Our customers run small server rooms and laboratories from uninterruptible supplies and want the load separated from the mains.
We need an isolation transformer tower, 230 V in and 230 V out, to stand beside such a supply or lie in a rack.

1. Rating: 5 kVA continuous, 50/60 Hz, mains 207 to 253 V, rooms from 0 to 40 °C. At 230 V in, the output stays within 5% of 230 V from no load to full load.
2. Losses: at most 300 W at full load.
3. Supply: hardwired behind a 40 A gG fuse, fault current up to 6 kA. Switching on, or a short mains break, must not trip the unit, and the output must return with the mains, without added delay.
4. It disconnects itself if it overheats, and stays off until reset by hand.
5. Mains noise common to both lines must be kept from the load. Input, output and earth withstand a 4 kV impulse between them. The output neutral's earth link is removable.
6. Rack: 3U (133.35 mm) high when lying, 450 mm clear between posts. Our ear kit needs four M4 threads in each end: 44 mm apart across, at 60 and 90 mm behind the front.
7. Depth at most 800 mm, fittings included. Mass at most 65 kg, for two people to lift.
8. Installers land three-core cables, 9 to 17 mm across with 6 to 10 mm² cores, from the rear.
9. IP20. The front comes off by hand for cleaning, with at most 50 N. The nameplate reads upright in both positions.
10. It survives 10 g shocks in transport, in any direction.
11. Volume 2000 a year; factory cost at most €650.

We have our own sheet-metal, press, machining, welding, coating and coil-winding shops, and regular suppliers of castings, extrusions, mouldings, circuit boards, cut gaskets and catalogue electrical parts.

## Design

## What 5 kVA asks of a 3U slice

The output carries 5000 / 230 = 21.7 A. With losses the input draws 22.7 A, and about 25.5 A at 207 V. Everything must fit in a case 130 mm wide. The heavy piece will be the wound core. I allow 44 kg for it, so a 10 g shock puts 44 × 98 = 4.3 kN on its mount.

## Surviving switch-on without a soft start

| Option | Result |
|---|---|
| Core at 1.6 T with resistor and relay | Saves a third of the core steel, but the relay must time out again after each mains break. The brief forbids that delay. |
| Core at 0.8 T | Smaller surge, but about 9 kg more steel, which takes the unit past 65 kg. |
| **Core at 1.07 T, gapped** | Chosen. |

With 200 turns on a net section of 4824 mm², 230 / (4.44 × 50 × 200 × 0.004824) = 1.07 T, about half of saturation; 253 V raises it to 1.18 T, and 60 Hz lowers it. The core is cut in two, with a 0.1 mm shim in each cut, which leaves it under 0.1 T of remanence.

The primary lies outermost, where its larger turns give about 0.6 mH once the core saturates. At 230 V on a 0.1 ohm supply, with 0.16 ohm in the winding, a fully saturated core draws peaks of 325 / √(0.26² + 0.19²), about 1000 A. I choose a 30 A hydraulic-magnetic breaker that lets through a half wave of 1050 A and doesn't derate in warm exhaust air. But a 6 kA supply has only 230 / 6000 = 0.04 ohm, and at 253 V the same sum gives 358 / √(0.20² + 0.19²), about 1300 A. An air-cored choke must go in series with the primary, sized so that neither the breaker nor the 40 A fuse opens; it costs room, heat and some output voltage.

## A core that fits the width

| Shape | Result |
|---|---|
| Three-limb stack | Standard laminations have windows half as wide as the limb. With a limb a wide and full windows, core and coil are a + 5025/a thick. That is never under 141 mm, and turned the other way it is wider still, so it loses. |
| Two-limb cut core | Fits, but has two coils to wind and join, and bare yokes that leak field into the steel case. |
| **Ring** | Chosen: wound all round, 336 mm across and 93 mm thick, parallel to the broad wall. |

Both windings use two 2.24 mm wires in hand, 7.9 mm², so full load at 230 V is at most 2.9 A/mm². The secondary has 207 turns to make up the drop under load. Between the windings lies an earthed copper foil, open at one end so that it is no shorted turn, with polyester tape on both sides. Where a lead passes another circuit's layer, the turns part and leave 8 mm of solid insulation.

## Holding 44 kg without a shorted turn

One M12 bolt through the eye clamps the ring at 2.5 kN. Disc springs keep an estimated 1.6 kN after the pads settle. Friction alone would then hold about 0.8 kN, under 2 g. So a 50 mm square tube, welded to the load plate, stands in a socket in the ring's resin plug and takes weight and twist. At 10 g the resin sees 4300 / (38 × 20) = 5.7 MPa, and the bolt is only pulled.

The load plate spans from the case's floor to its top, so no fastener shows on the tray's broad side. A hat channel welded beneath it stiffens it and takes the bolt's head.

Bolt and case must not close a loop through the eye. The bolt therefore touches the case at one end only: its free end stops 7.5 mm short of the lined cover, and an insulating bush separates it from the clamp dish. The dish is 30 mm deep, since on a flat disc the springs and nut would reach through the cover.

## Air through a closed slice

Standing or lying, the case can't rely on a chimney. Two 92 mm fans behind the front grille blow past the ring, through a bulkhead window and the wiring bay, and out of 50 rear vents (8230 mm²). At 60 m³/h, 220 W warms the air by 11 K. A thermostat on the winding starts them at 60 °C. A separate cut-out closes at 120 °C and trips the breaker through its coil; someone must then reset it.

## Landing cables from behind

Breaker and terminals sit on two standard rails, on a bracket behind one large rear opening. A gland plate and a vented cover close it; both unscrew, so stiff cores are bent in the open. Bought rail devices suit the cost target better than a terminal block of our own.

## Materials and processes at 2000 a year

This volume doesn't pay for press tools for the case. Punching and folding need none; only the clamp dish gets draw tools, and the load plate's 8 mm deep ribs a forming die.

| Pieces | Material | Process and what it asks |
|---|---|---|
| Tray, cover, front and rear panels, bulkhead, lids | DC01, 1.5 mm (cover 1.2) | punch, bend (cover and lids stay flat), powder coat; screws 8.5 mm from folds |
| Terminal bracket | DX51D 1.5 mm | punch, emboss, bend; left bare to bond the rails |
| Load plate | DC01 2 mm | punch, emboss, bend, spot weld |
| Cross bar; spigot | S355 2.5 mm; S235 tube | bend; saw; weld |
| Clamp dish | S355 3 mm | laser blank, two draws, zinc |
| Bezel, badge, cap | PC-ABS V0 | moulding; the bezel's barbs lie behind slots, so its mould needs no slides |
| Core | grain-oriented strip | wind, anneal, bond, cut, grind |
| Windings, screen | copper | wind |
| Wraps and barriers | polyester tape | wind |
| Centre plug | polyurethane | pour |
| Pads; shims and liner; baffles | EPDM; aramid paper; PC film | die cut; the baffles are also folded |
| Insulating bush | glass-epoxy | turn |
| Auxiliary board | FR4 | etch, solder |

Fans, breaker, terminals, rails, glands, thermal switches, connectors and fasteners are bought.

## Order of assembly

1. Weld bolt, cross bar, spigot and load plate together; weld them, the bulkhead and the studs into the tray; coat.
2. Band the core, wind the layers, splice the leads, pour the plug.
3. Lay the tray flat and lower the ring onto its spigot; add dish, springs and nut.
4. Fit baffles, board and the front panel with its fans.
5. Wire the bracket at the bench, screw it to the rear panel, and fit both.
6. Land the ring's leads. Close cover, gland plate and access cover; add cap and bezel.

## Check against the brief

| Need | Verdict |
|---|---|
| 1 Output voltage | Met by calculation without the choke: 238 V unloaded, about 229 V loaded, within 218.5 to 241.5 V, which leaves 10 V for the choke's drop |
| 1 Continuous rating | To be tested: at 207 V in a 40 °C room I estimate 107 to 127 °C in the secondary, against 130 °C insulation; that is too close for an estimate, so class F (155 °C) insulation or more air must be settled before release |
| 2 Losses | To be tested: copper about 195 W hot (22.7² × 0.16 + 21.7² × 0.14 = 148 W cold), 220 W in all without the choke; at 207 V, with 25.5 A in and 24.6 A out, about 275 W, so the choke may add 25 W at most |
| 3 Fault current; no delay | Met, without margin: the breaker is rated 6 kA at 240 V nominal; nothing else switches the load |
| 3 No false trips | Not met yet: at risk at 253 V on supplies of about 0.12 ohm or less, and at 230 V on 0.08 ohm or less, after a lost half wave; to be tested with the choke |
| 4 Overheating | To be tested; the cut-out itself may reach 118 °C in the hottest case, close to its 120 °C; a bimetal's usual 5 K of tolerance could then trip a sound unit, so its setting must rise with the insulation class, or the ring must run cooler |
| 5 Noise, impulse | To be tested |
| 5 Earth link | Met: pull-out bridge |
| 6 Rack | Met: 130 mm of 133.35; 443 mm of 450 with the cap, 432 mm without it, as the ears need; threads provided |
| 7 Depth, mass | Met: at most 695 mm of 800, from the badge to the breaker's handle in mid-throw; 56.8 kg rated, which leaves 8 kg for feet and choke |
| 8 Cables | Met: M25 glands for 9 to 17 mm, 10 mm² terminals |
| 9 IP20, nameplate | Met: 5 mm slots, where IP20 keeps out 12.5 mm; the badge turns 90° |
| 9 Front pulls off | To be tested: about 24 N estimated |
| 10 Shock | To be tested: toward the cover I estimate 2.4 mm of movement in 7.5 |
| 11 Cost | Not costed, so €650 isn't shown: a priced parts list, with feet and choke, is due before release; folded sheet, catalogue devices and a bezel mould without slides serve the target |

Without feet, a side push of 57 × 9.81 × 65 / 443 = 82 N at the top tips the tower. It must therefore stand on two wide cross feet, which lock into the tray's bottom and come off for the rack. The usual test for floor-standing equipment pushes with a fifth of the weight, here 111 N. With the top at about 450 mm, the feet must then bear more than 450 / 5 = 90 mm out on each side. Their locks and their strength have still to be worked out.

Two more weak spots remain. Putting the primary outside makes the buried secondary the hotter winding, and its heat is still open. The tray and both large covers don't suit the tumbler, so their edges are brushed by hand.

Besides the secondary's heat and the priced parts list, two things that the model below still lacks hold up its release:

- the cross feet
- the choke, with its test after a lost half wave

design.py (build123d, millimetres) builds the pieces and their assembly, and ends with product, the parts list, where each made piece names the folder of its shop programs. Its other words: bodies: what moves as one, the first standing still; joins: how the copies of a body hold; joints: a tree, each at 0 in the pose drawn; after: joints that move first; holds_by: the pair that keeps a setting, or hand, or load; loose: taken away before the rest moves; flexible: thin and springy; stops: copies that meet at the end of a range; order: each copy with the way it comes from, and how far; show: about six seconds of the product at work; set: formed after fitting; comes_out: pulls right out; in_place: wound, tied or threaded where it sits; limbs: a latch, tab or flap that bends as part of its piece; yearly: how many are made in a year; spec: the ratings, loads, sizes and flows of such a product; drives: what moves each axis; tools: tool points with their payload; harnesses: wires and cables with their ends, holds and runs, cut to length. Part 1 of 4:

FILE: design.py
"""Isolation transformer, 5 kVA, 230 V to 230 V, standing as a tower.

x runs across (the screwed cover is at -x), y from the bezel's face to the rear, z up.
"""

import math
from collections import namedtuple

from build123d import *


UP = (Align.CENTER, Align.CENTER, Align.MIN)
DOWN = (Align.CENTER, Align.CENTER, Align.MAX)
LEFT, RIGHT, FRONT, REAR, BELOW, ABOVE = (-1, 0, 0), (1, 0, 0), (0, -1, 0), (0, 1, 0), (0, 0, -1), (0, 0, 1)

# Envelope
WIDTH = 130
DEPTH = 660
HEIGHT = 432
HALF = WIDTH / 2
MID = HEIGHT / 2
BEZEL_DEPTH = 30

# Sheet and its fasteners
SHEET = 1.5  # tray, panels and bracket
COVER_T = 1.2
BEND_R = 1.2  # inside radius
EDGE_BREAK = 0.2  # brushed off the cut edges that a hand meets on the tray and both covers
FLANGE = 17  # lips and flanges, over the outside
SCREW_EDGE = 8.5  # from a fold's outside to its screws, so that the nuts clear the bend
M4 = 4
M4_CLEAR = 4.5
CLINCH_HOLE = 5.4
SUNK_HEAD = 7.5  # countersunk screws and rivets
TRAY_SUNK_HOLE = 5.4  # each countersink leaves a land of 0.3 of its sheet
COVER_SUNK_HOLE = 5.9
RIVET_HOLE = 4.1
RIVET_CONE = 120
FLOOR_X = HALF - SHEET  # inside of the tray's broad face
LIP_X = COVER_T - HALF  # where the cover bears

# Tray, cover and cross panels
BULKHEAD_SCREW_Y = 460
BULKHEAD_Y = BULKHEAD_SCREW_Y - SCREW_EDGE
REAR_INSET = 3
REAR_Y = DEPTH - REAR_INSET
FRONT_SCREW_Y = BEZEL_DEPTH + SCREW_EDGE
REAR_SCREW_Y = REAR_Y - SCREW_EDGE
LIP_SCREW_PITCH = 161.5
LIP_SCREW_Y = [FRONT_SCREW_Y + k * LIP_SCREW_PITCH for k in range(4)] + [REAR_SCREW_Y]
LIP_SCREWS = [(y, z) for z in (SCREW_EDGE, HEIGHT - SCREW_EDGE) for y in LIP_SCREW_Y]
FRONT_SCREWS = [(FRONT_SCREW_Y, MID + dz) for dz in (-41, 41)]
BULKHEAD_SCREWS = [(BULKHEAD_SCREW_Y, MID + dz) for dz in (-137, 0, 137)]
REAR_SCREWS = [(REAR_SCREW_Y, z) for z in (110, 270)]
COVER_SCREWS = LIP_SCREWS + FRONT_SCREWS + BULKHEAD_SCREWS + REAR_SCREWS
END_FLANGE_HALF = 58  # a panel's top and bottom flanges
SIDE_FLANGE_END = FLANGE + 2  # a panel's side flanges stop short of the tray's lips
PANEL_PLAY = 0.3  # a side, for paint and the folds' scatter; rivets, screws and welds draw the tray's walls onto the flanges
PANEL_END = SHEET + PANEL_PLAY  # from the tray's outside to a panel's top or bottom
END_FIX_X = (-32, 32)  # rivets and screws through top and bottom
EAR_NUTS = [(x, y) for x in (-22, 22) for y in (60, 90)]  # for the ears of the rack kit
TRAY_SLOT = (2.5, 22)  # for the cap's hooks above, and for feet or lifting handles below
AIR_WINDOW = (96, 120)  # in the bulkhead
WINDOW_R = 5
POWER_HOLE = 20  # grommets that pass the power leads' lugs and the plugs of both thermal switches
SIGNAL_HOLE = 14  # grommets that pass the fans' plugs and the trip coil's leads

# Bezel
BEZEL_WALL = 3
FACE_HALF = 62.5
FACE_LOW = 4
FACE_HIGH = 431
BEZEL_GAP = 0.5  # to the floor and to the cap, so that it slides off
BEZEL_EDGE_R = 1
CORNER_R = 0.8  # inside corners between walls
ROOT_R = 0.7  # roots of ribs and corners of slots
STEP_R = 0.4  # corners of low steps
DRAFT = 1
RIB_DRAFT = 0.6
SHUT_OFF = 3  # draft of the edges along which the mould's halves shut on each other
SLOT_COUNT = 16
SLOT_PITCH = 7.6
SLOT_W = 5
SLOT_LOW = 11.5
SLOT_HIGH = 421.5
SLOT_X = [(k + 0.5) * SLOT_PITCH for k in range(SLOT_COUNT // 2)]  # the right half
BAR_W = SLOT_PITCH - SLOT_W
BAR_DEPTH = 10
GRILLE = (2 * SLOT_X[-1] + SLOT_W, SLOT_HIGH - SLOT_LOW)
GRILLE_Z = (SLOT_LOW + SLOT_HIGH) / 2
GRILLE_RIM = BEZEL_WALL  # the wall that closes the slots' ends
RIB_COUNT = 7
RIB_FIRST = 63
RIB_PITCH = 56
RIB_Z = [RIB_FIRST + k * RIB_PITCH for k in range(RIB_COUNT)]
RIB_T = 2
RIB_SETBACK = 6
WEB_H = 8  # across the two outer slots, at half height
WEB_T = 1.8  # thin, against sink in the side walls
FINGER_Z = 445.5  # centre of the recess's arcs
FINGER_R = 25.5
FINGER_BAND_R = 36.5
FINGER_LIP = 2.5
FINGER_BEVEL = 0.5
TROUGH_R = FINGER_R + FINGER_LIP
TROUGH_MOUTH = 48.5  # between the trough's two upper edges, at the rear
HOOK_X = SLOT_X[-1] - SLOT_W / 2  # a hook's outer face runs on from the last bar's
HOOK_Z = (MID - 170, MID + 170)
HOOK_W = 8  # at its root
HOOK_BARB = 0.9
HOOK_PRELOAD = 0.15  # the barb's ramp stays bent aside so far, and by the panel's paint 0.2 more; it draws the rim to the panel
HOOK_TIP = (0.3, 1.4)  # its two corners, inward of the outer face
HOOK_GRIP_Y = BEZEL_DEPTH + SHEET - HOOK_PRELOAD
HOOK_TIP_Y = HOOK_GRIP_Y + 5
HOOK_GRIP_X = HOOK_X + HOOK_GRIP_Y * math.tan(math.radians(DRAFT))
HOOK_FACE = [(HOOK_X, 0), (HOOK_GRIP_X, HOOK_GRIP_Y), (HOOK_GRIP_X + HOOK_BARB, HOOK_GRIP_Y + HOOK_BARB)]
HOOK_PLACES = [Location((0, 0, z), (0, turn, 0)) for z in HOOK_Z for turn in (0, 180)]
HOOK_SLOT = (4.5, HOOK_W + 1)
HOOK_SLOTS = [(side * (HOOK_GRIP_X - HOOK_SLOT[0] / 2), z) for side in (-1, 1) for z in HOOK_Z]
POST_X = SLOT_X[-1] - 1.5  # guide posts behind the two webs
POSTS = [(-POST_X, MID), (POST_X, MID)]
POST_SIZE = (2.5, 6)
POST_SLOT = [size + PANEL_PLAY for size in POST_SIZE]
POST_STAY = 1.5  # a rib ties each post to the side wall
POST_TIP_Y = HOOK_TIP_Y + 1
POST_LEAD_IN = 0.5

# Badge
BADGE = 32
BADGE_Z = 168
BADGE_PROUD = 4
BADGE_GAP = 0.3  # under its rim, so that the barbs click home
BADGE_H = BADGE_PROUD - BADGE_GAP
BADGE_GRIP = BAR_DEPTH + BADGE_GAP  # from its rim to its barbs
BADGE_EDGE_R = 0.5
BADGE_WALL = 2
HUB = 29  # the bezel's box behind the badge
HUB_WALL = 2
HUB_POCKET = (28, HUB - 2 * HUB_WALL)
EYE_D = 8
EYE_WALL = 1.5
BADGE_BARB = 0.6
CATCH_R = 0.2  # in the barb's corner and on the eye's edge
BADGE_PRONG = 4  # width of the post's two halves
PRONG_T = 1.1
PRONG_NOSE = 2.5
PRONG_PLAY = 0.1
BADGE_WASHER = (15.6, 12.8, 0.2, 0.9)  # three-wave preload washer of a 625 bearing, at its working height; it stands 1.9 high when free
BADGE_SEAT = (6.5, 7.4)  # radii of the ring that bears on it
WASHER_POCKET = (16.6, BADGE_WASHER[3] - BADGE_GAP)  # in the hub
STOP_T = 1.2  # a curved lug, which bears 1 N m on end
STOP_ARC = 50
STOP_R = 10.5
STOP_REACH = BADGE_GAP + BEZEL_WALL  # through the hub's floor
STOP_PLAY = (0.3, 0.1)  # at its sides and at its ends
BADGE_TURN = 90  # for lying in a rack

# Tower cap
CAP_H = 11
CAP_HALF = 64.5
CAP_NOSE = 57
CAP_NOSE_H = 3
CAP_DRAFT = 3
CAP_WALL = 3
CAP_NOTCH = (21, 3.5)
CAP_NOTCH_Y = 181.5
CAP_RIB = 1.8
CAP_RIB_X = 45
CAP_SEAT_X = CAP_RIB_X - CAP_RIB  # outward of here the underside rises by the draft
CAP_CROSS_RIBS = [75 + 85 * k for k in range(7)]
CAP_CROSS_RIB_H = 6
CAP_HOOK_Y = (110, 300, 550)  # tips of the toes
CAP_HOOK = (20, 9)  # length and drop
CAP_TOE = 8
CAP_THROAT = SHEET + 0.4  # takes the painted sheet
CAP_LEAD_IN = (2, 0.6)
CAP_TONGUE = (20, 18)
CAP_SCREW_Z = HEIGHT - 13
TONGUE_NOTCH = (CAP_TONGUE[0] + 2, REAR_INSET + 0.5)  # in the tray
TRAY_SLOTS = [(side * CAP_RIB_X, y + CAP_HOOK[0] / 2 + CAP_TOE) for side in (-1, 1) for y in CAP_HOOK_Y]

# Low-inrush toroid: 200 and 207 turns of 2 x 2.24 wire; 1.07 T at 230 V and 50 Hz is about half of saturation
RING_Y = 240
CORE_OD = 310
CORE_ID = 160
CORE_H = 67
CORE_GAP = 0.1  # at each of its two cuts; the gaps leave it under 0.1 T of remanence
GAP_SHIM = ((CORE_OD - CORE_ID) / 2, CORE_H, CORE_GAP)
CORE_BAND = (CORE_OD + 1, CORE_OD, 16)  # outside, bore and width
CORE_BANDS = [(0, 0, z - CORE_BAND[2] / 2) for z in (-20, 20)]
PRIMARY_TURNS = 200
SECONDARY_TURNS = 207
WIRE_D = 2.24
STRANDS = 2
WINDING_BUILD = (7.1, 4.75, 4.75)  # three layers of the enamelled wire in the eye, two on the rim and on each face
VOLTS = 230
HERTZ = 50
OUTPUT_AMPS = 21.7
INPUT_AMPS = 22.7
LAYERS = {  # build in the eye, on the rim and on each face, from the core outward
    "core wrap": (1.5, 1.5, 1.5),
    "secondary": WINDING_BUILD,
    "inner barrier": (0.5, 0.5, 0.5),
    "screen": (0.5, 0.5, 0.5),
    "outer barrier": (0.5, 0.5, 0.5),
    "primary": WINDING_BUILD,  # outermost, where it keeps 0.64 mH and 0.16 ohms against a surge when the core saturates
    "outer wrap": (0.5, 0.5, 0.5),
}
PAIR = (-3.5, 3.5)  # two leads side by side
END_PAIR = (5, -5)  # a winding's two ends
END_D = 4.5  # the bundle of its two wires
SPLICE = (6.7, END_D, 21)  # outside, bore and length of the butt splice between an end and its flexible lead
SPLICE_START = 8  # from the sleeve's foot
SPLICE_SLEEVE = (8.4, 7, 40)  # outside, bore and length; it covers the end, the splice and 11 of the lead's insulation
SLEEVE = (4.5, 3.5, 20)  # on the leads of core and screen
LEAD_EXITS = {  # angle and heights on the rim, and the sleeve
    "core": (42, PAIR[:1], SLEEVE), "primary": (-30, END_PAIR, SPLICE_SLEEVE), "screen": (42, PAIR[1:], SLEEVE), "secondary": (30, END_PAIR, SPLICE_SLEEVE),
}
MARGIN = 8  # of solid insulation between a sleeve and the copper of another circuit
PARTINGS = {"secondary": ["core"], "screen": ["secondary"], "primary": ["secondary", "screen"]}  # the leads that a layer's turns keep that far from; core and screen share a parting
PARTING_R = CORE_ID / 2 + 10  # where the parted turns meet again on the face
PARTING_TIP = 2  # half the gap that is left where they meet
SLEEVE_SEATS = {"secondary": 1.5, "primary": 1.5}  # how deep a sleeve is tucked in between its winding's turns
RING_R = CORE_OD / 2 + sum(build[1] for build in LAYERS.values())
RING_HALF = CORE_H / 2 + sum(build[2] for build in LAYERS.values())

# Toroid mount
PAD_T = 3
BASE_PAD = (290, 80)
TOP_PAD = (224, 150)
PLATE_T = 2
PLATE_R = 2
PLATE_LENGTH = 300
PLATE_FLANGE = 22  # over the outside; spot welded to the tray's top and bottom, which take the ring's load in their own plane
PLATE_SPLAY = 1  # degrees that the flanges stand open: their roots have play for the folds' scatter, and their tips spring against the tray
PLATE_HALF = MID - SHEET - PLATE_FLANGE * math.tan(math.radians(PLATE_SPLAY))
PLATE_X = RING_HALF + PAD_T
PLATE_PINS = [(x, 12) for x in (-80, 120)]  # from the bolt and over the plate's face: pins locate it here while it is welded
TRAY_PINS = [(x, BULKHEAD_SCREW_Y) for x in END_FIX_X] + [(PLATE_X - z, RING_Y + x) for x, z in PLATE_PINS]
PLATE_NOTCH = (36, 6)  # length, and depth behind a flange's outside: room for the hooks of cap and feet
PLATE_NOTCHES = [y + (CAP_HOOK[0] + CAP_TOE) / 2 - RING_Y for y in CAP_HOOK_Y[:2]]
PLATE_RIB = (388, 12, 8)  # flat top and depth of the ribs, which run from flange to flange
PLATE_RIB_R = 4
PLATE_RIBS = (-100, -60, 60, 100)  # from the bolt, along the case
CROSS_BAR = (150, 408, 2.5)  # width, length and sheet of a hat channel under the plate; welded to it and to its inner ribs, it closes two boxes
CROSS_BAR_CROWN = 48
CROSS_BAR_SLOPE = 45
CROSS_BAR_R = 4
SPIGOT = (50, 3, 25)
SPIGOT_R = 6
SOCKET_PLAY = 1.2  # a side, at the mouth of the plug's socket: it takes any coated tube to EN 10219, with sides to 50.5 and corners from R4.8
SOCKET_R = 3
SOCKET_DEPTH = SPIGOT[2] - PAD_T + 2
SOCKET_DRAFT = 0.5
SOCKET_LEAD_IN = 2
PLUG_BORE = 16  # clear of the bolt, which so is only pulled
BOLT_D = 12
BOLT_LENGTH = 110
BOLT_HOLE = 13
DISH_D = 220
DISH_T = 3
DISH_DEPTH = 30
DISH_FLOOR_R = 38
DISH_RIM_R = 70
DISH_BEND = 12
DISH_HOLE = 18
DISH_SEAT = PLATE_X + DISH_T - DISH_DEPTH  # from the ring's middle to the face under the bush
PLUG_TOP = 15
PLUG_FOOT = 141
M8 = 8
INSERT = (14, 24)  # across flats and length; two eye bolts in these hoist the 44 kg ring
INSERT_GROOVE = (11, 5)
INSERT_THREAD = 17
INSERT_PITCH = 80
INSERTS = [(side * INSERT_PITCH / 2, 0, PLUG_TOP) for side in (-1, 1)]
BUSH_FLANGE = (36, 2)
BUSH_NECK = (17.8, 5)
BUSH_BORE = 12.5
BUSH_CHAMFER = 0.5
CENTRE_WASHER_T = 3
DISC = (25, 12.2, 1.5)  # disc spring DIN 2093 A25: outside, bore and thickness
DISC_FREE = 2.05
DISC_TRAVEL = 0.35  # at 2.5 kN
DISC_H = DISC_FREE - DISC_TRAVEL
DISC_COUNT = 4  # stacked alternately: 1.6 kN is left when pads and windings have settled by 0.5
DISC_SEAT = DISH_SEAT + BUSH_FLANGE[1] + CENTRE_WASHER_T
DISC_TOP = DISC_SEAT + DISC_COUNT * DISC_H
LINER = (240, 0.25)  # film inside the cover
BAFFLE_T = 0.8
BAFFLE_Y = RING_Y + 125
BAFFLE_Z = 167  # middle of a baffle from half height
BAFFLE_W = 86
BAFFLE_H = 108
BAFFLE_FOOT = 22
BAFFLE_RIVETS = (-30, 0)  # from the baffle's middle, outward; a third hole lets one piece serve both places
BAFFLE_HOLES = [(BAFFLE_FOOT / 2, k * BAFFLE_RIVETS[0]) for k in (-1, 0, 1)]
PLATE_RIVETS = [(BAFFLE_Y + BAFFLE_FOOT / 2 - RING_Y, side * (BAFFLE_Z + dz)) for side in (-1, 1) for dz in BAFFLE_RIVETS]
PUSH_HOLE = 4
BAFFLE_PASS = (12, 9)  # diameter and height over the plate of the hole that passes a fan's plug; a second lets one piece serve both places

# Fans behind the grille: 92 x 25 with holes at 82.5
FAN_Z = (MID - 112, MID + 112)
FAN_S = 92
FAN_T = 25
FAN_P = 82.5
FAN_HOLE = 4.3
FAN_FL = 4
FAN_BORE = 88.2
FAN_HUB = 37
FAN_BLADES = 7
FAN_ARMS = 4
FAN_ARM = 3
FAN_WIRE = 1.4
FAN_TAIL = 12
FAN_OPENING = 88
FAN_Y = BEZEL_DEPTH + SHEET + FAN_T  # outlet face
FAN_SCREWS = [(dx * FAN_P / 2, z + dz * FAN_P / 2) for z in FAN_Z for dx in (-1, 1) for dz in (-1, 1)]
GUARD_WIRE = 1.6
GUARD_T = 1.8

# Rear panel and wiring compartment
VENT = (5, 34)
VENT_PITCH = (8, 38)
LID_SCREW_X = (-53, 53)
BREAKER_X = 11
BREAKER_Z = 310
TERMINAL_Z = 160  # 84 free below the breaker for its links, and 62 above the glands for the installer's cores
WIRE_ROOM_Z = (TERMINAL_Z + BREAKER_Z) / 2
COVER_VENTS = [((0, 226), 11, 2), ((-34, BREAKER_Z), 3, 2), ((0, 126), 11, 1), ((0, 372), 11, 1)]  # middle, columns and rows
BRACKET_VENTS = [((0, z), 9, 1) for z in (82, 270)]
GLAND_X = (25, -25)  # input, output
GLAND_Z = 74
GLAND_HOLE = 25.4  # gland hole M25
GLAND_PLATE = (120, 52)  # it comes off, so that the cores are bent and landed in the open
GLAND_SCREWS = [(x, GLAND_Z + dz) for dz in (-18, 18) for x in LID_SCREW_X]
OPENING_Z = 223
ACCESS_OPENING = (92, 338)  # under gland plate and access cover; terminals and breaker are wired and changed through it
ACCESS_Z = 250
ACCESS_COVER = (GLAND_PLATE[0], 298)
ACCESS_SCREWS = [(x, ACCESS_Z + dz) for dz in (-120, 120) for x in LID_SCREW_X]
REAR_NUTS = [*ACCESS_SCREWS, *GLAND_SCREWS, (0, CAP_SCREW_Z)]
POLE = 17.8
BREAKER_W = 3 * POLE
POLE_XS = [BREAKER_X + k * POLE for k in (1, 0, -1)]  # line, neutral, trip coil
BREAKER_WINDOW = (BREAKER_W + 1, 46)  # modular device, three poles wide
BREAKER_H = 85
BREAKER_NOSE = 45
BREAKER_SHOULDER = 44
BREAKER_FRONT = 68
HANDLE_PIVOT = 69  # from the breaker's back
HANDLE_THROW = 70
HANDLE_SIZE = (46, 5, 16)
HANDLE_BARREL_R = 6
HANDLE_PIN_D = 3
RAIL_W = 35  # DIN rail, EN 60715, 35 x 7.5
RAIL_H = 7.5
RAIL_T = 1
RAIL_TROUGH = 27
RAIL_LENGTH = 100
RAIL_SLOT_PITCH = 25
FOOT_DEPTH = 5.5  # DIN foot: how far a device reaches behind the rail's face
RAIL_FACE_Y = REAR_Y - SHEET - 0.5 - BREAKER_SHOULDER
RAIL_BACK_Y = RAIL_FACE_Y - RAIL_H
DEVICE_Y = RAIL_FACE_Y - FOOT_DEPTH
RAIL_SCREWS = [(x * 1.5 * RAIL_SLOT_PITCH, z) for z in (TERMINAL_Z, BREAKER_Z) for x in (-1, 1)]
TERMINAL_W = 10.2
TERMINAL_H = 47.7
TERMINAL_NOSE = 33.4
TERMINAL_SHOULDER = 31.5
TERMINAL_FRONT = 42
MOUTH_DEPTH = 6  # the funnel before a clamp
FERRULE = (3.4, 7, 6.2, 8)  # side of its tube, crimped square; outside, bore and length of its collar
COIL_FERRULE = (1.4, 3.5, 3, 6)
FERRULE_LENGTH = 12
POLE_FERRULES = (FERRULE, FERRULE, COIL_FERRULE)
END_STOP_W = 9.5
EARTH_X, NEUTRAL_X, LINE_X = (END_STOP_W / 2 + (k + 0.5) * TERMINAL_W for k in range(3))  # input at +x, output at -x
BRACKET_Y = RAIL_BACK_Y - SHEET
BRACKET_DEPTH = REAR_Y - SHEET - BRACKET_Y
BRACKET_W = 112
BRACKET_LOW = 50
BRACKET_HIGH = 398
BRACKET_Z = (BRACKET_LOW + BRACKET_HIGH) / 2
BRACKET_RIB = (316, 3, 3)  # flat top and depth of the rib along each edge
BRACKET_RIB_R = 1
BRACKET_RIBS = (-48, 48)
BRACKET_SCREWS = [(x, z) for z in (BRACKET_LOW - SCREW_EDGE, BRACKET_HIGH + SCREW_EDGE) for x in (-40, 40)]

# Auxiliary board for the fans and the thermal trip, on four weld bosses
BOARD = (120, 130, 1.6)
BOARD_R = 3
BOARD_Y = 533
BOARD_Z = 335
BOSS_H = 12
BOARD_TOP_X = FLOOR_X - BOSS_H - BOARD[2]
BOARD_HOLE = 4.3
BOARD_HOLES = [(dy, dz) for dy in (-48, 48) for dz in (-57, 57)]
BOARD_SCREWS = [(BOARD_Y + dy, BOARD_Z + dz) for dy, dz in BOARD_HOLES]
BOARD_TERMINALS = {  # place from the board's middle along y and z, and the way that the lug points
    "line in": ((18, -41), REAR), "neutral in": ((18, 56), REAR), "line out": ((18, -56), FRONT), "neutral out": ((18, 41), FRONT),
}
HEADER_ROW = -52  # the 24 V headers, from the board's middle along y
BOARD_HEADERS = {"upper fan": (HEADER_ROW, 31), "lower fan": (HEADER_ROW, -30)}
THERMOSTAT_HEADER = {"fan switch": (HEADER_ROW, 15)}
TRIP_HEADERS = {"cut-out": (-28, -12), "trip coil": (-8, -12)}
POWER_TERMINAL = (10, 6)  # side and height of a screw terminal
POWER_PIN = 1.13
POWER_PIN_HOLE = 1.85
POWER_PINS = [(a * (POWER_TERMINAL[0] - POWER_PIN) / 2, b * (POWER_TERMINAL[0] - POWER_PIN) / 2) for a in (-1, 0, 1) for b in (-1, 0, 1) if a or b]
M5 = 5
M5_CLEAR = 5.3
TERMINAL_WASHER = (9.2, 5.6, 1.2)
Connector = namedtuple("Connector", "header plug poles pitch offset floor pin hole")  # offset: from its pins to its middle
XH2 = Connector(header=(5.75, 7.4, 7), plug=(4.1, 5.7, 7.8), poles=2, pitch=2.5, offset=0.5, floor=2, pin=0.64, hole=1)  # for the fans
XH3 = Connector(header=(5.75, 9.9, 7), plug=(4.1, 8.2, 7.8), poles=3, pitch=2.5, offset=0.5, floor=2, pin=0.64, hole=0.95)  # for their thermostat: too wide for a fan's header
VH = Connector(header=(9.7, 13.7, 9.7), plug=(7, 11.8, 13.3), poles=2, pitch=7.92, offset=0.5, floor=3.2, pin=1.14, hole=1.7)  # for mains
HEADERS = {name: (place, kind) for places, kind in ((BOARD_HEADERS, XH2), (THERMOSTAT_HEADER, XH3), (TRIP_HEADERS, VH)) for name, place in places.items()}
POLE_SPANS = {name: (kind.poles - 1) * kind.pitch for name, (_, kind) in HEADERS.items()}  # between a header's outer poles, which take its two leads
PLUG_PLAY = 0.1
CATCH_WINDOW = (3, 1.6)  # in a header's wall, for the plug's ramp
SOLDER_TAIL = 3

# Wiring
POWER_WIRE = "6 mm2 flex XLPE 600 V"  # 150 C
DRAIN_WIRE = "2.5 mm2 ETFE 600 V"  # 150 C, from the screen and from the core
COIL_WIRE = "1 mm2 flex XLPE"  # 500 V
CUTOUT_WIRE = "AWG20 ETFE 600 V"  # 150 C, in a silicone-coated glass sleeve
THERMOSTAT_WIRE = "AWG22 ETFE 600 V"  # the same
FAN_LEAD = "AWG24"  # 105 C, 300 V
LEAD_D = 4.8  # one power wire
COIL_PAIR_D = 5.2  # the trip coil's two wires
WRAPPED_D = 4.4  # a 24 V pair in the spiral wrap that keeps it off the bulkhead's edges
LEAD_BEND = 3 * LEAD_D
LOW_MAINS_AMPS = 25.5  # drawn at 207 V and full load
FAN_AMPS = 0.12
TRIP_AMPS = 0.1
SWITCH_SIZE = (20, 8, 4)
WRAP_T = LAYERS["outer wrap"][2]
WRAP_SLOPE = 30  # of the tape round the switches
SWITCH_X = WRAP_T - RING_HALF  # on the primary's face
SWITCH_Y = RING_Y + 98
SWITCH_Z = (MID + 96, MID + 86)  # fan switch, cut-out
SWITCH_TAIL = 3  # so much of their leads lies under the wrap
SWITCH_TAPE_Y = SWITCH_Y + 30  # where the leads are taped to the ring's face
FAN_RUN = 192  # from half height: the fans' leads lie on the load plate, in the air stream and 24 from the ring
FAN_RUN_Z = (MID - FAN_RUN, MID + FAN_RUN)
FAN_LANE_X = 47  # they follow the bulkhead along the tray's floor, under all mains leads
LEAD_RUN = 107  # from half height: the windings' leads level off here in one easy bend from their sleeves
PRIMARY_PASS = (0, MID + LEAD_RUN)  # x and z of the grommets in the bulkhead; input, output, earth and 24 V never share one
SECONDARY_PASS = (0, MID - LEAD_RUN)
SCREEN_PASS = (0, MID - 134)
THERMOSTAT_PASS = (-40, BOARD_Z + THERMOSTAT_HEADER["fan switch"][1])
FAN_PASSES = [(FAN_LANE_X, z) for z in FAN_RUN_Z]
POWER_PASSES = [PRIMARY_PASS, SECONDARY_PASS, SCREEN_PASS, THERMOSTAT_PASS]
OUTPUT_PASS = (-25, WIRE_ROOM_Z)  # x and z of the grommets in the bracket
EARTH_PASS = (2, WIRE_ROOM_Z)
BREAKER_PASS = (20, 380)
COIL_PASS = (-30, 365)
BRACKET_PASSES = [OUTPUT_PASS, EARTH_PASS, BREAKER_PASS]
ANCHOR = (22, 8, 4)  # length, width and height of a lanced bridge: it takes ties to 4.8 wide, and a pair lies on it inside its cut edges
POWER_TURN = 45  # from a grommet to the first tie: room for a power wire to turn onto the sheet
SIGNAL_TURN = 27  # the same for thin wires
BULKHEAD_ANCHORS = {  # x, z and the way of the wires; these bridges stand to the rear
    "upper fan": (FAN_LANE_X, FAN_RUN_Z[1] - SIGNAL_TURN, BELOW),
    "riser foot": (FAN_LANE_X, FAN_RUN_Z[0] + SIGNAL_TURN, ABOVE),
    **{name: (FAN_LANE_X, MID + side * (AIR_WINDOW[1] + ANCHOR[0] + 4 * SHEET) / 2, ABOVE) for name, side in (("riser middle", -1), ("riser head", 1))},
    "thermostat": (THERMOSTAT_PASS[0] + SIGNAL_TURN, THERMOSTAT_PASS[1], RIGHT),
}
BRACKET_ANCHORS = {  # these stand to the front
    "output foot": (OUTPUT_PASS[0], SECONDARY_PASS[1] + 31, ABOVE),
    "output head": (OUTPUT_PASS[0], OUTPUT_PASS[1] - POWER_TURN, ABOVE),
    "earths": (EARTH_PASS[0] + 12, EARTH_PASS[1] - POWER_TURN, BELOW),  # on their way to the studs
    "feed": (BREAKER_PASS[0], BREAKER_PASS[1] - POWER_TURN, BELOW),
    "trip coil": (COIL_PASS[0], COIL_PASS[1] - SIGNAL_TURN, BELOW),
}
EARTH_STUDS = [(525, 170), (525, 140), (560, SCREEN_PASS[1])]  # y and z: the supply's earth alone; the output's alone; screen and core
DRAIN_SPLAY = (-45, 45)  # the lugs of core and screen on their stud, from the front
STUD_FLANGE_H = 1
EARTH_WASHER_T = 1.6
SEAT_WASHER = (16, 8.4, 1.6)  # it lies round the stud's flange on the tray's bare pad, and stands 0.6 above the flange
LUG_SEAT = FLOOR_X - SEAT_WASHER[2] - EARTH_WASHER_T
EARTH_LUG_HOLE = 6.4  # lug M6
LUG_T = 1.7
LUG_TUBE = 5.5
LUG_REACH = 18
POWER_LUG_TUBE = 6.7
DRAIN_LUG_TUBE = 4.2
CLIP_D = 3  # it grips a fan's sleeved pair
LEAD_CLIP_D = 10  # it grips a winding's two leads
DRAIN_CLIP_D = 5  # it grips the leads of screen and core, back to back with the secondary's clip
CLIP_T = 1.2
CLIP_WASHER = (12, 6.4, 1.6)  # on the load plate, round the stud's flange
CLIP_REACH = 8  # from a clip's bore to its screw
CLIP_STUD_Y = (RING_Y - 120, RING_Y + 28)  # each fan's lead has two clips on the load plate, clear of its ribs
CLIP_BOSS_Y = RING_Y + 175  # and a third on the tray
CLIP_BOSS_H = 16  # level with the first two, so that the lead stays off the plate's cut edge
PILLAR = (7, 40, 8, 10)  # across flats, length, stud and tapped depth: it lifts a clip to the level of the windings' ends
LEAD_CLIP_PLACES = [(BULKHEAD_Y - 12, PRIMARY_PASS[1]), (BULKHEAD_Y + 45, SECONDARY_PASS[1])]  # y and z; these clips keep any pull off the splices

# Bought units, to their catalogue sizes
FAN_CORNER_R = 4
FAN_TIP_GAP = 1.2
FAN_END_GAP = 0.5
FAN_BLADE = (1.1, 48, 28)  # thickness, and pitch angle at root and tip
FAN_CAMBER = 0.07
GUARD_EYE = 8.5
GUARD_RINGS = [10 + 6.5 * k for k in range(6)]
RAIL_BEND = 0.5
RAIL_SLOT = (15, 5.3)
FOOT_HOOK = 1.5  # DIN foot: how far it reaches in behind each lip
FOOT_PLAY = 0.2
MOUTH_W = 7.4
MOUTH_H = 8
CLAMP_W = 5.6
CLAMP_THREAD = 7
CLAMP_HEAD = (6, 3)
SCREW_WELL = 6.4
SCREW_SLOT = (1, 5, 1)
BREAKER_SCREW_PITCH = 66
HANDLE_PLAY = 0.2
HANDLE_PIN_LENGTH = HANDLE_SIZE[0] + 5
TERMINAL_SCREW_PITCH = 22
BRIDGE_PIN = (4, 17)
BRIDGE_BACK = (2 * TERMINAL_W - 2, 6, 2)
END_STOP = (44, 18, 24, 30)  # height, shoulder, nose and front
END_STOP_WELL = (5.6, 10)
M25 = 25
GLAND_THREAD = 9
GLAND_FLATS = 30
GLAND_DOME = (28.8, 30, 5)  # diameter, height and radius
GLAND_HEXAGONS = ((1, 6.2), (8.2, 11))  # start and height, on body and dome nut
GLAND_BORE = 17
LARGE_GROMMET = (POWER_HOLE, 15, 25)  # groove, bore and outside
SMALL_GROMMET = (SIGNAL_HOLE, 10, 18)
GROMMET_LIP = 2
CLIP_W = 10
CLIP_HOLE = 4.4
CLIP_GAP = 0.2
CLIP_LEGS = 2 * CLIP_T + CLIP_GAP
CLIP_BEND = 1
LUG_PALM = 10
LUG_BARREL = 8
LUG_NECK = 1.5
EARTH_LUG = (EARTH_LUG_HOLE, LUG_TUBE, 3.8)  # hole, barrel and its bore
POWER_LUG = (M5_CLEAR, POWER_LUG_TUBE, 4.5)
DRAIN_LUG = (EARTH_LUG_HOLE, DRAIN_LUG_TUBE, 2.4)

# Fasteners, to their standards
M6 = 6
SCREW_LENGTH = 8
CAP_SCREW_LENGTH = 10
CLIP_SCREW_LENGTH = 12
FAN_SCREW_LENGTH = 16
LOCK_TEETH = (8, 1.2, 0.5)  # of a screw's captive washer: number, gap and thickness
CAP_WASHER = (12, 4.3, 1)
PLAIN_WASHER = (9, 4.3, 0.8)  # between a nylon clip and its screw's toothed washer
PAN_HEADS = {M4: (8, 3.1), M5: (9.5, 3.7)}
RECESS = (4, 1, 1.6)
LOCK_NUT = (M4, 7, 3.2, 1.8)  # thread, flats, height and collar
EARTH_NUT = (M6, 10, 5.2)
CENTRE_NUT = (BOLT_D, 18, 10.8, 3.6)  # 6 N m over its own drag gives 2.5 kN, which keeps the ring flat on its pad to 15 g
GLAND_LOCKNUT = (M25, 32, 6)
BOLT_HEAD = (18, 7.5)
BOLT_THREAD = 40
CENTRE_WASHER = (37, BOLT_HOLE, CENTRE_WASHER_T)
EARTH_WASHER = (12, EARTH_LUG_HOLE, EARTH_WASHER_T)
SPRING_WASHER = (11.8, 6.8, EARTH_WASHER_T)
CLINCH_BODY = (7.9, 2)
CLINCH_SHANK = 0.9
RIVET = (4, 8)
RIVET_BULB = 5.6
RIVET_MANDREL = 2.4
PUSH_HEAD = (8, 1.3)
PUSH_NOSE = (4.8, 3.5)
PUSH_SLIT = 1.8
EARTH_STUD = (M6, 20)
CLIP_STUD = (M4, 12)
STUD_RIM = 0.75
STUD_NECK = 2
BOSS_D = 7.1
BOSS_FOOT = 9
BOSS_THREAD = 9


def lean(length, angle=DRAFT):
    """How far a drafted face moves over that length."""
    return length * math.tan(math.radians(angle))


def across(y):
    """The plane at y, sketched in x and z; it faces the front."""
    return Plane.XZ.offset(-y)


def on(point, way, x_way=None):
    """Puts a piece's origin on the point, with its z along the way."""
    return Plane(origin=point, x_dir=x_way or (REAR if way[0] else RIGHT), z_dir=way).location


def folded(corners, t, r):
    """Section of a bent sheet: it lies to the left of the corners, with inside radius r."""
    points = [Vector(*c) for c in corners]
    ways = [(b - a).normalized() for a, b in zip(points, points[1:])]
    lefts = [Vector(-w.Y, w.X) * t for w in ways]
    others = [p + (a + b) / (1 + a.dot(b) / t**2) for p, a, b in zip(points, [Vector(), *lefts], [*lefts, Vector()])]
    with BuildSketch() as section:
        Polygon(*points, *others[::-1], align=None)
        for point, other, a, b in zip(points[1:], others[1:], ways, ways[1:]):
            outer, inner = (point, other) if a.cross(b).Z > 0 else (other, point)
            fillet(section.vertices().sort_by_distance(outer)[0], r + t)
            fillet(section.vertices().sort_by_distance(inner)[0], r)
    return section.sketch


def sharp_edges(part, hollow=True):
    """The sharp edges in a piece's hollows, or else those that stand out."""
    normals = {}
    for face in part.faces():
        for edge in face.edges():
            normals.setdefault(edge, []).append(face.normal_at(edge @ 0.5))
    return ShapeList(edge for edge, n in normals.items() if n[0].get_angle(n[-1]) > 3 and part.is_inside(edge @ 0.5 + (n[0] - n[-1]).normalized() * 0.05) == hollow)


# Steel case


def make_tray():
    with BuildPart() as tray:
        section = folded([(LIP_X, FLANGE), (LIP_X, 0), (HALF, 0), (HALF, HEIGHT), (LIP_X, HEIGHT), (LIP_X, HEIGHT - FLANGE)], SHEET, BEND_R)
        extrude(across(DEPTH) * section, DEPTH - BEZEL_DEPTH, dir=FRONT)
        with Locations((0, DEPTH, HEIGHT)):  # notch for the cap's tongue
            Box(*TONGUE_NOTCH, SHEET, align=(Align.CENTER, Align.MAX, Align.MAX), mode=Mode.SUBTRACT)
        chamfer(sharp_edges(tray.part, hollow=False).filter_by(lambda edge: edge.length > SHEET + EDGE_BREAK), EDGE_BREAK)
        with Locations(*[on((LIP_X, y, z), LEFT) for y, z in LIP_SCREWS]):
            Hole(CLINCH_HOLE / 2, SHEET)
        for z, way in ((0, BELOW), (HEIGHT, ABOVE)):
            with Locations(*[on((x, FRONT_SCREW_Y, z), way) for x in END_FIX_X]):
                CounterSinkHole(RIVET_HOLE / 2, SUNK_HEAD / 2, SHEET, RIVET_CONE)
            with Locations(*[on((x, y, z), way) for x, y in TRAY_PINS]):  # pins locate bulkhead and load plate here while they are welded
                Hole(RIVET_HOLE / 2, SHEET)
            with Locations(*[on((x, REAR_SCREW_Y, z), way) for x in END_FIX_X]):
                CounterSinkHole(TRAY_SUNK_HOLE / 2, SUNK_HEAD / 2, SHEET, 90)
            with Locations(*[on((x, y, z), way) for x, y in EAR_NUTS]):
                Hole(CLINCH_HOLE / 2, SHEET)
            with Locations(*[on((x, y, z), way) for x, y in TRAY_SLOTS]):
                Box(*TRAY_SLOT, SHEET, align=DOWN, mode=Mode.SUBTRACT)
    return tray.part


def make_cover():
    with BuildPart() as cover:
        with Locations((-HALF, BEZEL_DEPTH, 0)):
            Box(COVER_T, DEPTH - BEZEL_DEPTH, HEIGHT, align=Align.MIN)
        chamfer(cover.edges(), EDGE_BREAK)
        with Locations(*[on((-HALF, y, z), LEFT) for y, z in COVER_SCREWS]):
            CounterSinkHole(COVER_SUNK_HOLE / 2, SUNK_HEAD / 2, COVER_T, 90)
    return cover.part


def cross_panel(way, screws, end_hole, right=FLOOR_X - PANEL_PLAY):
    """A web with its outer face on y = 0 and four flanges toward way * y, pierced for the cover's nuts and the tray's fasteners."""
    reach = way * FLANGE
    with BuildPart() as panel:
        section = folded([(LIP_X, reach), (LIP_X, 0), (right, 0), (right, reach)][::way], SHEET, BEND_R)
        extrude(Plane.XY.offset(SIDE_FLANGE_END) * section, HEIGHT - 2 * SIDE_FLANGE_END, dir=ABOVE)
        section = folded([(reach, HEIGHT - PANEL_END), (0, HEIGHT - PANEL_END), (0, PANEL_END), (reach, PANEL_END)][::way], SHEET, BEND_R)
        extrude(Plane.YZ * section, END_FLANGE_HALF, both=True)
        with Locations(*[on((LIP_X, way * SCREW_EDGE, z), LEFT) for _, z in screws]):
            Hole(CLINCH_HOLE / 2, SHEET)
        with Locations(*[(x, way * SCREW_EDGE, MID) for x in END_FIX_X]):
            Cylinder(end_hole / 2, HEIGHT, mode=Mode.SUBTRACT)
    return panel.part

def make_front_panel():
    with BuildPart() as panel:
        add(cross_panel(1, FRONT_SCREWS, RIVET_HOLE))
        with BuildSketch(Plane.XZ):
            with Locations(*[(0, z) for z in FAN_Z]):
                Circle(FAN_OPENING / 2)
            with Locations(*FAN_SCREWS):
                Circle(M4_CLEAR / 2)
            with Locations(*HOOK_SLOTS):
                Rectangle(*HOOK_SLOT)
            with Locations(*POSTS):
                Rectangle(*POST_SLOT)
        extrude(amount=-SHEET, mode=Mode.SUBTRACT)
    return panel.part


def anchor_forms(anchors, y, way):
    """The outer forms of lanced bridges that stand that way from the plane at y."""
    length, width, height = ANCHOR
    with BuildPart() as forms:
        with BuildSketch(*[on((x, y, z), way, along) * Rot(90, 0, 0) for x, z, along in anchors.values()]):
            Trapezoid(length, height, 45, align=(Align.CENTER, Align.MIN))
        extrude(amount=width / 2, both=True)
    return forms.part


def make_bulkhead():
    with BuildPart() as panel:
        add(cross_panel(1, BULKHEAD_SCREWS, RIVET_HOLE, FLOOR_X))
        with BuildSketch(Plane.XZ):
            with Locations((0, MID)):
                RectangleRounded(*AIR_WINDOW, WINDOW_R)
            with Locations(*POWER_PASSES):
                Circle(POWER_HOLE / 2)
            with Locations(*FAN_PASSES):
                Circle(SIGNAL_HOLE / 2)
        extrude(amount=-SHEET, mode=Mode.SUBTRACT)
        for level, mode in ((SHEET, Mode.ADD), (0, Mode.SUBTRACT)):  # bridges for cable ties
            add(anchor_forms(BULKHEAD_ANCHORS, level, REAR), mode=mode)
    return panel.part


def vents(fields):
    with BuildSketch() as slots:
        for middle, columns, rows in fields:
            with Locations(middle), GridLocations(*VENT_PITCH, columns, rows):
                SlotOverall(VENT[1], VENT[0], rotation=90)
    return slots.sketch


def make_rear_panel():
    with BuildPart() as panel:
        add(cross_panel(-1, REAR_SCREWS, CLINCH_HOLE))
        with BuildSketch(Plane.XZ):
            with Locations((0, OPENING_Z)):
                RectangleRounded(*ACCESS_OPENING, WINDOW_R)
            with Locations(*REAR_NUTS):
                Circle(CLINCH_HOLE / 2)
            with Locations(*BRACKET_SCREWS):
                Circle(M4_CLEAR / 2)
        extrude(amount=SHEET, mode=Mode.SUBTRACT)
    return panel.part


def make_access_cover():
    with BuildPart() as cover:
        with BuildSketch(Plane.XZ):
            with Locations((0, ACCESS_Z)):
                RectangleRounded(*ACCESS_COVER, WINDOW_R)
            add(vents(COVER_VENTS), mode=Mode.SUBTRACT)
            with Locations((BREAKER_X, BREAKER_Z)):
                Rectangle(*BREAKER_WINDOW, mode=Mode.SUBTRACT)
            with Locations(*ACCESS_SCREWS):
                Circle(M4_CLEAR / 2, mode=Mode.SUBTRACT)
        extrude(amount=-SHEET)
        chamfer(cover.faces().filter_by(Axis.Y).edges(), EDGE_BREAK)
    return cover.part


def make_gland_plate():
    with BuildPart() as plate:
        with BuildSketch(Plane.XZ):
            with Locations((0, GLAND_Z)):
                RectangleRounded(*GLAND_PLATE, WINDOW_R)
            with Locations(*[(x, GLAND_Z) for x in GLAND_X]):
                Circle(GLAND_HOLE / 2, mode=Mode.SUBTRACT)
            with Locations(*GLAND_SCREWS):
                Circle(M4_CLEAR / 2, mode=Mode.SUBTRACT)
        extrude(amount=-SHEET)
    return plate.part


def make_terminal_bracket():
    feet = BRACKET_DEPTH
    with BuildPart() as bracket:
        section = folded([(feet, BRACKET_HIGH + FLANGE - SHEET), (feet, BRACKET_HIGH - SHEET), (SHEET, BRACKET_HIGH - SHEET),
                          (SHEET, BRACKET_LOW + SHEET), (feet, BRACKET_LOW + SHEET), (feet, BRACKET_LOW - FLANGE + SHEET)][::-1], SHEET, BEND_R)
        extrude(Plane.YZ * section, BRACKET_W / 2, both=True)
        with BuildSketch(Plane.XZ):
            with Locations(*RAIL_SCREWS, *BRACKET_SCREWS):
                Circle(CLINCH_HOLE / 2)
            with Locations(*BRACKET_PASSES):
                Circle(POWER_HOLE / 2)
            with Locations(COIL_PASS):
                Circle(SIGNAL_HOLE / 2)
            add(vents(BRACKET_VENTS))
        extrude(amount=-feet, mode=Mode.SUBTRACT)
        length, width, depth = BRACKET_RIB
        for level, mode in ((0, Mode.ADD), (SHEET, Mode.SUBTRACT)):  # embossed ribs
            with BuildSketch(across(level)):
                with Locations(*[(x, BRACKET_Z) for x in BRACKET_RIBS]):
                    RectangleRounded(width + 2 * depth, length + 2 * depth, BRACKET_RIB_R + depth)
            extrude(amount=depth, taper=45, mode=mode)
        for level, mode in ((0, Mode.ADD), (SHEET, Mode.SUBTRACT)):  # bridges for cable ties
            add(anchor_forms(BRACKET_ANCHORS, level, FRONT), mode=mode)
    return bracket.part


def make_load_plate():
    """A ribbed pan from the tray's bottom to its top; the face that carries the ring is z = 0, and x runs along the case."""
    rise = PLATE_FLANGE - PLATE_T
    length, width, depth = PLATE_RIB
    with BuildPart() as plate:
        section = folded([(SHEET - MID, rise), (-PLATE_HALF, -PLATE_T), (PLATE_HALF, -PLATE_T), (MID - SHEET, rise)], PLATE_T, PLATE_R)
        extrude(Plane.YZ * section, PLATE_LENGTH / 2, both=True)
        with Locations(*[(x, side * PLATE_HALF) for x in PLATE_NOTCHES for side in (-1, 1)]):
            Box(PLATE_NOTCH[0], 2 * PLATE_NOTCH[1], 2 * PLATE_FLANGE, mode=Mode.SUBTRACT)
        with Locations(*[on((x, 0, z), REAR) for x, z in PLATE_PINS]):
            Cylinder(RIVET_HOLE / 2, HEIGHT, mode=Mode.SUBTRACT)
        for level, mode in ((-PLATE_T, Mode.ADD), (0, Mode.SUBTRACT)):  # embossed ribs
            with BuildSketch(Plane.XY.offset(level)):
                with Locations(*[(x, 0) for x in PLATE_RIBS]):
                    RectangleRounded(width + 2 * depth, length + 2 * depth, PLATE_RIB_R + depth)
            extrude(amount=-depth, taper=45, mode=mode)
        Hole(BOLT_HOLE / 2)
        with Locations(*PLATE_RIVETS):
            Hole(PUSH_HOLE / 2)
    return plate.part


def make_cross_bar():
    """Its crown lies on z = 0 and takes the bolt's pull; its brims lie on the load plate's inner ribs."""
    (width, length, t), depth = CROSS_BAR, PLATE_RIB[2]
    half = [(CROSS_BAR_CROWN / 2, 0), (CROSS_BAR_CROWN / 2 + lean(depth, 90 - CROSS_BAR_SLOPE), depth), (width / 2, depth)]
    with BuildPart() as bar:
        extrude(Plane.XZ * folded([(-x, z) for x, z in half[::-1]] + half, t, CROSS_BAR_R), length / 2, both=True)
        Hole(BOLT_HOLE / 2)
    return bar.part


def make_spigot():
    side, wall, length = SPIGOT
    with BuildPart() as spigot:
        with BuildSketch():
            RectangleRounded(side, side, SPIGOT_R)
            RectangleRounded(side - 2 * wall, side - 2 * wall, SPIGOT_R - wall, mode=Mode.SUBTRACT)
        extrude(amount=length)
    return spigot.part


def make_air_baffle():
    with BuildPart() as baffle:
        section = folded([(0, BAFFLE_H), (0, 0), (BAFFLE_FOOT, 0)], BAFFLE_T, BEND_R)
        extrude(Plane.XZ * section, BAFFLE_W / 2, both=True)
        with Locations(*BAFFLE_HOLES):
            Hole(PUSH_HOLE / 2)
        with Locations(*[on((0, side * (FAN_RUN - BAFFLE_Z), BAFFLE_PASS[1]), LEFT) for side in (-1, 1)]):  # for a fan's lead
            Hole(BAFFLE_PASS[0] / 2, BAFFLE_T)
    return baffle.part


# Mouldings


def bezel_shell(inset):
    """The bezel's outer body, or with an inset the room behind its walls."""
    slope = inset / BEZEL_DEPTH
    with BuildPart() as shell:
        for y, half, low, high in ((inset, FACE_HALF + (HALF - FACE_HALF) * slope, FACE_LOW * (1 - slope), FACE_HIGH), (BEZEL_DEPTH, HALF, BEZEL_GAP, HEIGHT - BEZEL_GAP)):
            with BuildSketch(across(y)):
                with Locations((0, (low + high) / 2)):
                    Rectangle(2 * (half - inset), high - low - 2 * inset)
        loft(ruled=True)
    return shell.part


def drafted(size, depth, angle=DRAFT):
    """A block on z = 0 that narrows upward."""
    with BuildPart() as block:
        with BuildSketch():
            Rectangle(*size)
        extrude(amount=depth, taper=angle)
    return block.part


def bezel_slot(x):
    """The room of one slot: it stops at the finger recess's band and at the badge's hub, and the set-back ribs cross it."""
    crossings = [(z, RIB_T, BAR_DEPTH - RIB_SETBACK) for z in RIB_Z] + ([(MID, WEB_H, WEB_T)] if x == SLOT_X[-1] else [])
    with BuildPart() as slot:
        with Locations(on((x, 0, GRILLE_Z), REAR)):
            add(drafted((SLOT_W, GRILLE[1]), BAR_DEPTH))
        with Locations(on((0, 0, FINGER_Z), REAR, ABOVE)):
            Cone(FINGER_BAND_R, FINGER_BAND_R + lean(BAR_DEPTH), BAR_DEPTH, align=UP, mode=Mode.SUBTRACT)
        for z, height, depth in crossings:
            with Locations(on((x, BAR_DEPTH, z), FRONT)):
                add(drafted((SLOT_PITCH, height), depth), mode=Mode.SUBTRACT)
        if x < HUB / 2:
            with Locations(on((x, BAR_DEPTH, BADGE_Z), FRONT)):
                add(drafted((SLOT_PITCH, HUB), BAR_DEPTH), mode=Mode.SUBTRACT)
        fillet(slot.edges().filter_by(Axis.X).filter_by_position(Axis.Y, RIB_SETBACK - 1, BAR_DEPTH - 1), ROOT_R)
        fillet(sharp_edges(slot.part, hollow=False).filter_by_position(Axis.Y, 1, BAR_DEPTH - 1), ROOT_R)
    return slot.part


def hook_outline():
    """A hook as seen from the side; the pin that forms its barb shuts along the tapered edges."""
    with BuildSketch(Plane.YZ) as side:
        Polygon((0, 0), (HOOK_TIP_Y, 0), (HOOK_TIP_Y, HOOK_W / 2 - lean(HOOK_TIP_Y - BAR_DEPTH, SHUT_OFF)), (BAR_DEPTH, HOOK_W / 2), (BAR_DEPTH, HOOK_W), (0, HOOK_W), align=None)
        fillet(side.vertices().sort_by_distance((BAR_DEPTH, HOOK_W / 2))[0], CORNER_R)
        mirror(about=Plane.XZ)
    return side.sketch


def bezel_hook():
    """A spring arm on the back of the last bar, at z = 0. Its barb lies behind the outer slot, so the mould needs no lifter."""
    with BuildPart() as hook:
        with BuildSketch():
            Polygon(*HOOK_FACE, *[(HOOK_X - inward, HOOK_TIP_Y) for inward in HOOK_TIP], (HOOK_X - BAR_W - lean(BAR_DEPTH), BAR_DEPTH), (HOOK_X - BAR_W, 0), align=None)
        extrude(amount=HOOK_W, both=True)
        extrude(hook_outline(), HALF, dir=RIGHT, mode=Mode.INTERSECT)
    return hook.part


def finger_room():
    """The hollow behind the lip that the finger pulls on."""
    with BuildPart() as room:
        with Locations(on((0, BEZEL_WALL, FINGER_Z), REAR, ABOVE)):
            Cone(TROUGH_R, TROUGH_R + lean(BEZEL_DEPTH), BEZEL_DEPTH, align=UP)
        with Locations(on((0, BEZEL_WALL + BEZEL_DEPTH, FINGER_Z - TROUGH_R), FRONT)):  # flat cheeks, on which the mould shuts above the trough
            add(drafted((TROUGH_MOUTH, 2 * TROUGH_R), BEZEL_DEPTH, SHUT_OFF), mode=Mode.INTERSECT)
        fillet(room.edges() - room.edges().group_by(Axis.Y)[-1], CORNER_R)
    return room.part


def stop_slot():
    """A quarter turn for the badge's stop lug"""
    beyond = STOP_ARC / 2 - math.degrees((STOP_PLAY[0] - STOP_PLAY[1]) / STOP_R)
    with BuildPart() as slot:
        with BuildSketch(across(0)):
            with BuildLine(mode=Mode.PRIVATE) as track:
                CenterArc((0, BADGE_Z), STOP_R, -beyond, BADGE_TURN + 2 * beyond)
            SlotArc(track.wire(), STOP_T + 2 * STOP_PLAY[0])
        extrude(amount=-BEZEL_WALL)
    return slot.part


def make_bezel():
    with BuildPart() as room:  # behind the grille, and round its rim and the recess's curved floor
        add(bezel_shell(BEZEL_WALL))
        with BuildSketch(across(0)):
            with Locations((0, GRILLE_Z)):
                Rectangle(WIDTH, GRILLE[1] + 2 * GRILLE_RIM)
            with Locations((0, FINGER_Z)):
                Circle(FINGER_BAND_R - GRILLE_RIM, mode=Mode.SUBTRACT)
        extrude(amount=-BAR_DEPTH, taper=DRAFT, mode=Mode.SUBTRACT)
        with Locations(on((0, 0, FINGER_Z), REAR, ABOVE)):
            Cone(TROUGH_R + BEZEL_WALL, TROUGH_R + BEZEL_WALL - lean(BEZEL_DEPTH), BEZEL_DEPTH, align=UP, mode=Mode.SUBTRACT)
    with BuildPart() as pocket:  # in the hub, round the badge's eye
        with BuildSketch(across(BAR_DEPTH)):
            with Locations((0, BADGE_Z)):
                RectangleRounded(*HUB_POCKET, 2 * CORNER_R)
        extrude(amount=BAR_DEPTH - BEZEL_WALL, taper=DRAFT)
        with Locations(on((0, 0, BADGE_Z), REAR)):
            Cone(EYE_D / 2 + EYE_WALL + lean(BAR_DEPTH), EYE_D / 2 + EYE_WALL, BAR_DEPTH, align=UP, mode=Mode.SUBTRACT)
        fillet(pocket.edges().group_by(Axis.Y)[0], ROOT_R)
    with BuildPart() as stays:
        with Locations(*[on((side * HALF, BAR_DEPTH, MID), REAR) for side in (-1, 1)]):
            add(drafted((2 * (HALF - POST_X), POST_STAY), BEZEL_DEPTH - BEZEL_GAP - ROOT_R - BAR_DEPTH, RIB_DRAFT))
        add(bezel_shell(BEZEL_WALL / 2), mode=Mode.INTERSECT)
    with BuildPart() as bezel:
        add(bezel_shell(0))
        fillet(bezel.edges() - bezel.edges().group_by(Axis.Y)[-1], BEZEL_EDGE_R)
        add(room.part, mode=Mode.SUBTRACT)
        fillet(sharp_edges(bezel.part), CORNER_R)
        with Locations(*[on((x, BAR_DEPTH, z), REAR) for x, z in POSTS]):  # guide posts
            add(drafted(POST_SIZE, POST_TIP_Y - BAR_DEPTH, RIB_DRAFT))
        chamfer(bezel.edges().group_by(Axis.Y)[-1], POST_LEAD_IN)
        add(stays.part)
        fillet(sharp_edges(bezel.part), ROOT_R)
        with Locations(on((0, 0, BADGE_Z), FRONT)):  # the badge's eye
            CounterBoreHole(EYE_D / 2, WASHER_POCKET[0] / 2, WASHER_POCKET[1], BAR_DEPTH)
        fillet(sharp_edges(bezel.part), STEP_R)
        fillet(bezel.edges().filter_by(GeomType.CIRCLE).sort_by_distance((0, BAR_DEPTH, BADGE_Z))[0], CATCH_R)
        with Locations(on((0, 0, FINGER_Z), REAR, ABOVE)):  # the lip that the finger pulls on
            Cone(FINGER_R + FINGER_BEVEL, FINGER_R - FINGER_BEVEL, BEZEL_WALL, align=UP, mode=Mode.SUBTRACT)
        add([finger_room(), pocket.part, stop_slot()], mode=Mode.SUBTRACT)
        slots = [bezel_slot(x) for x in SLOT_X]
        add(slots + [slot.mirror(Plane.YZ) for slot in slots], mode=Mode.SUBTRACT)
        with Locations(*HOOK_PLACES):
            add(bezel_hook())
    return bezel.part
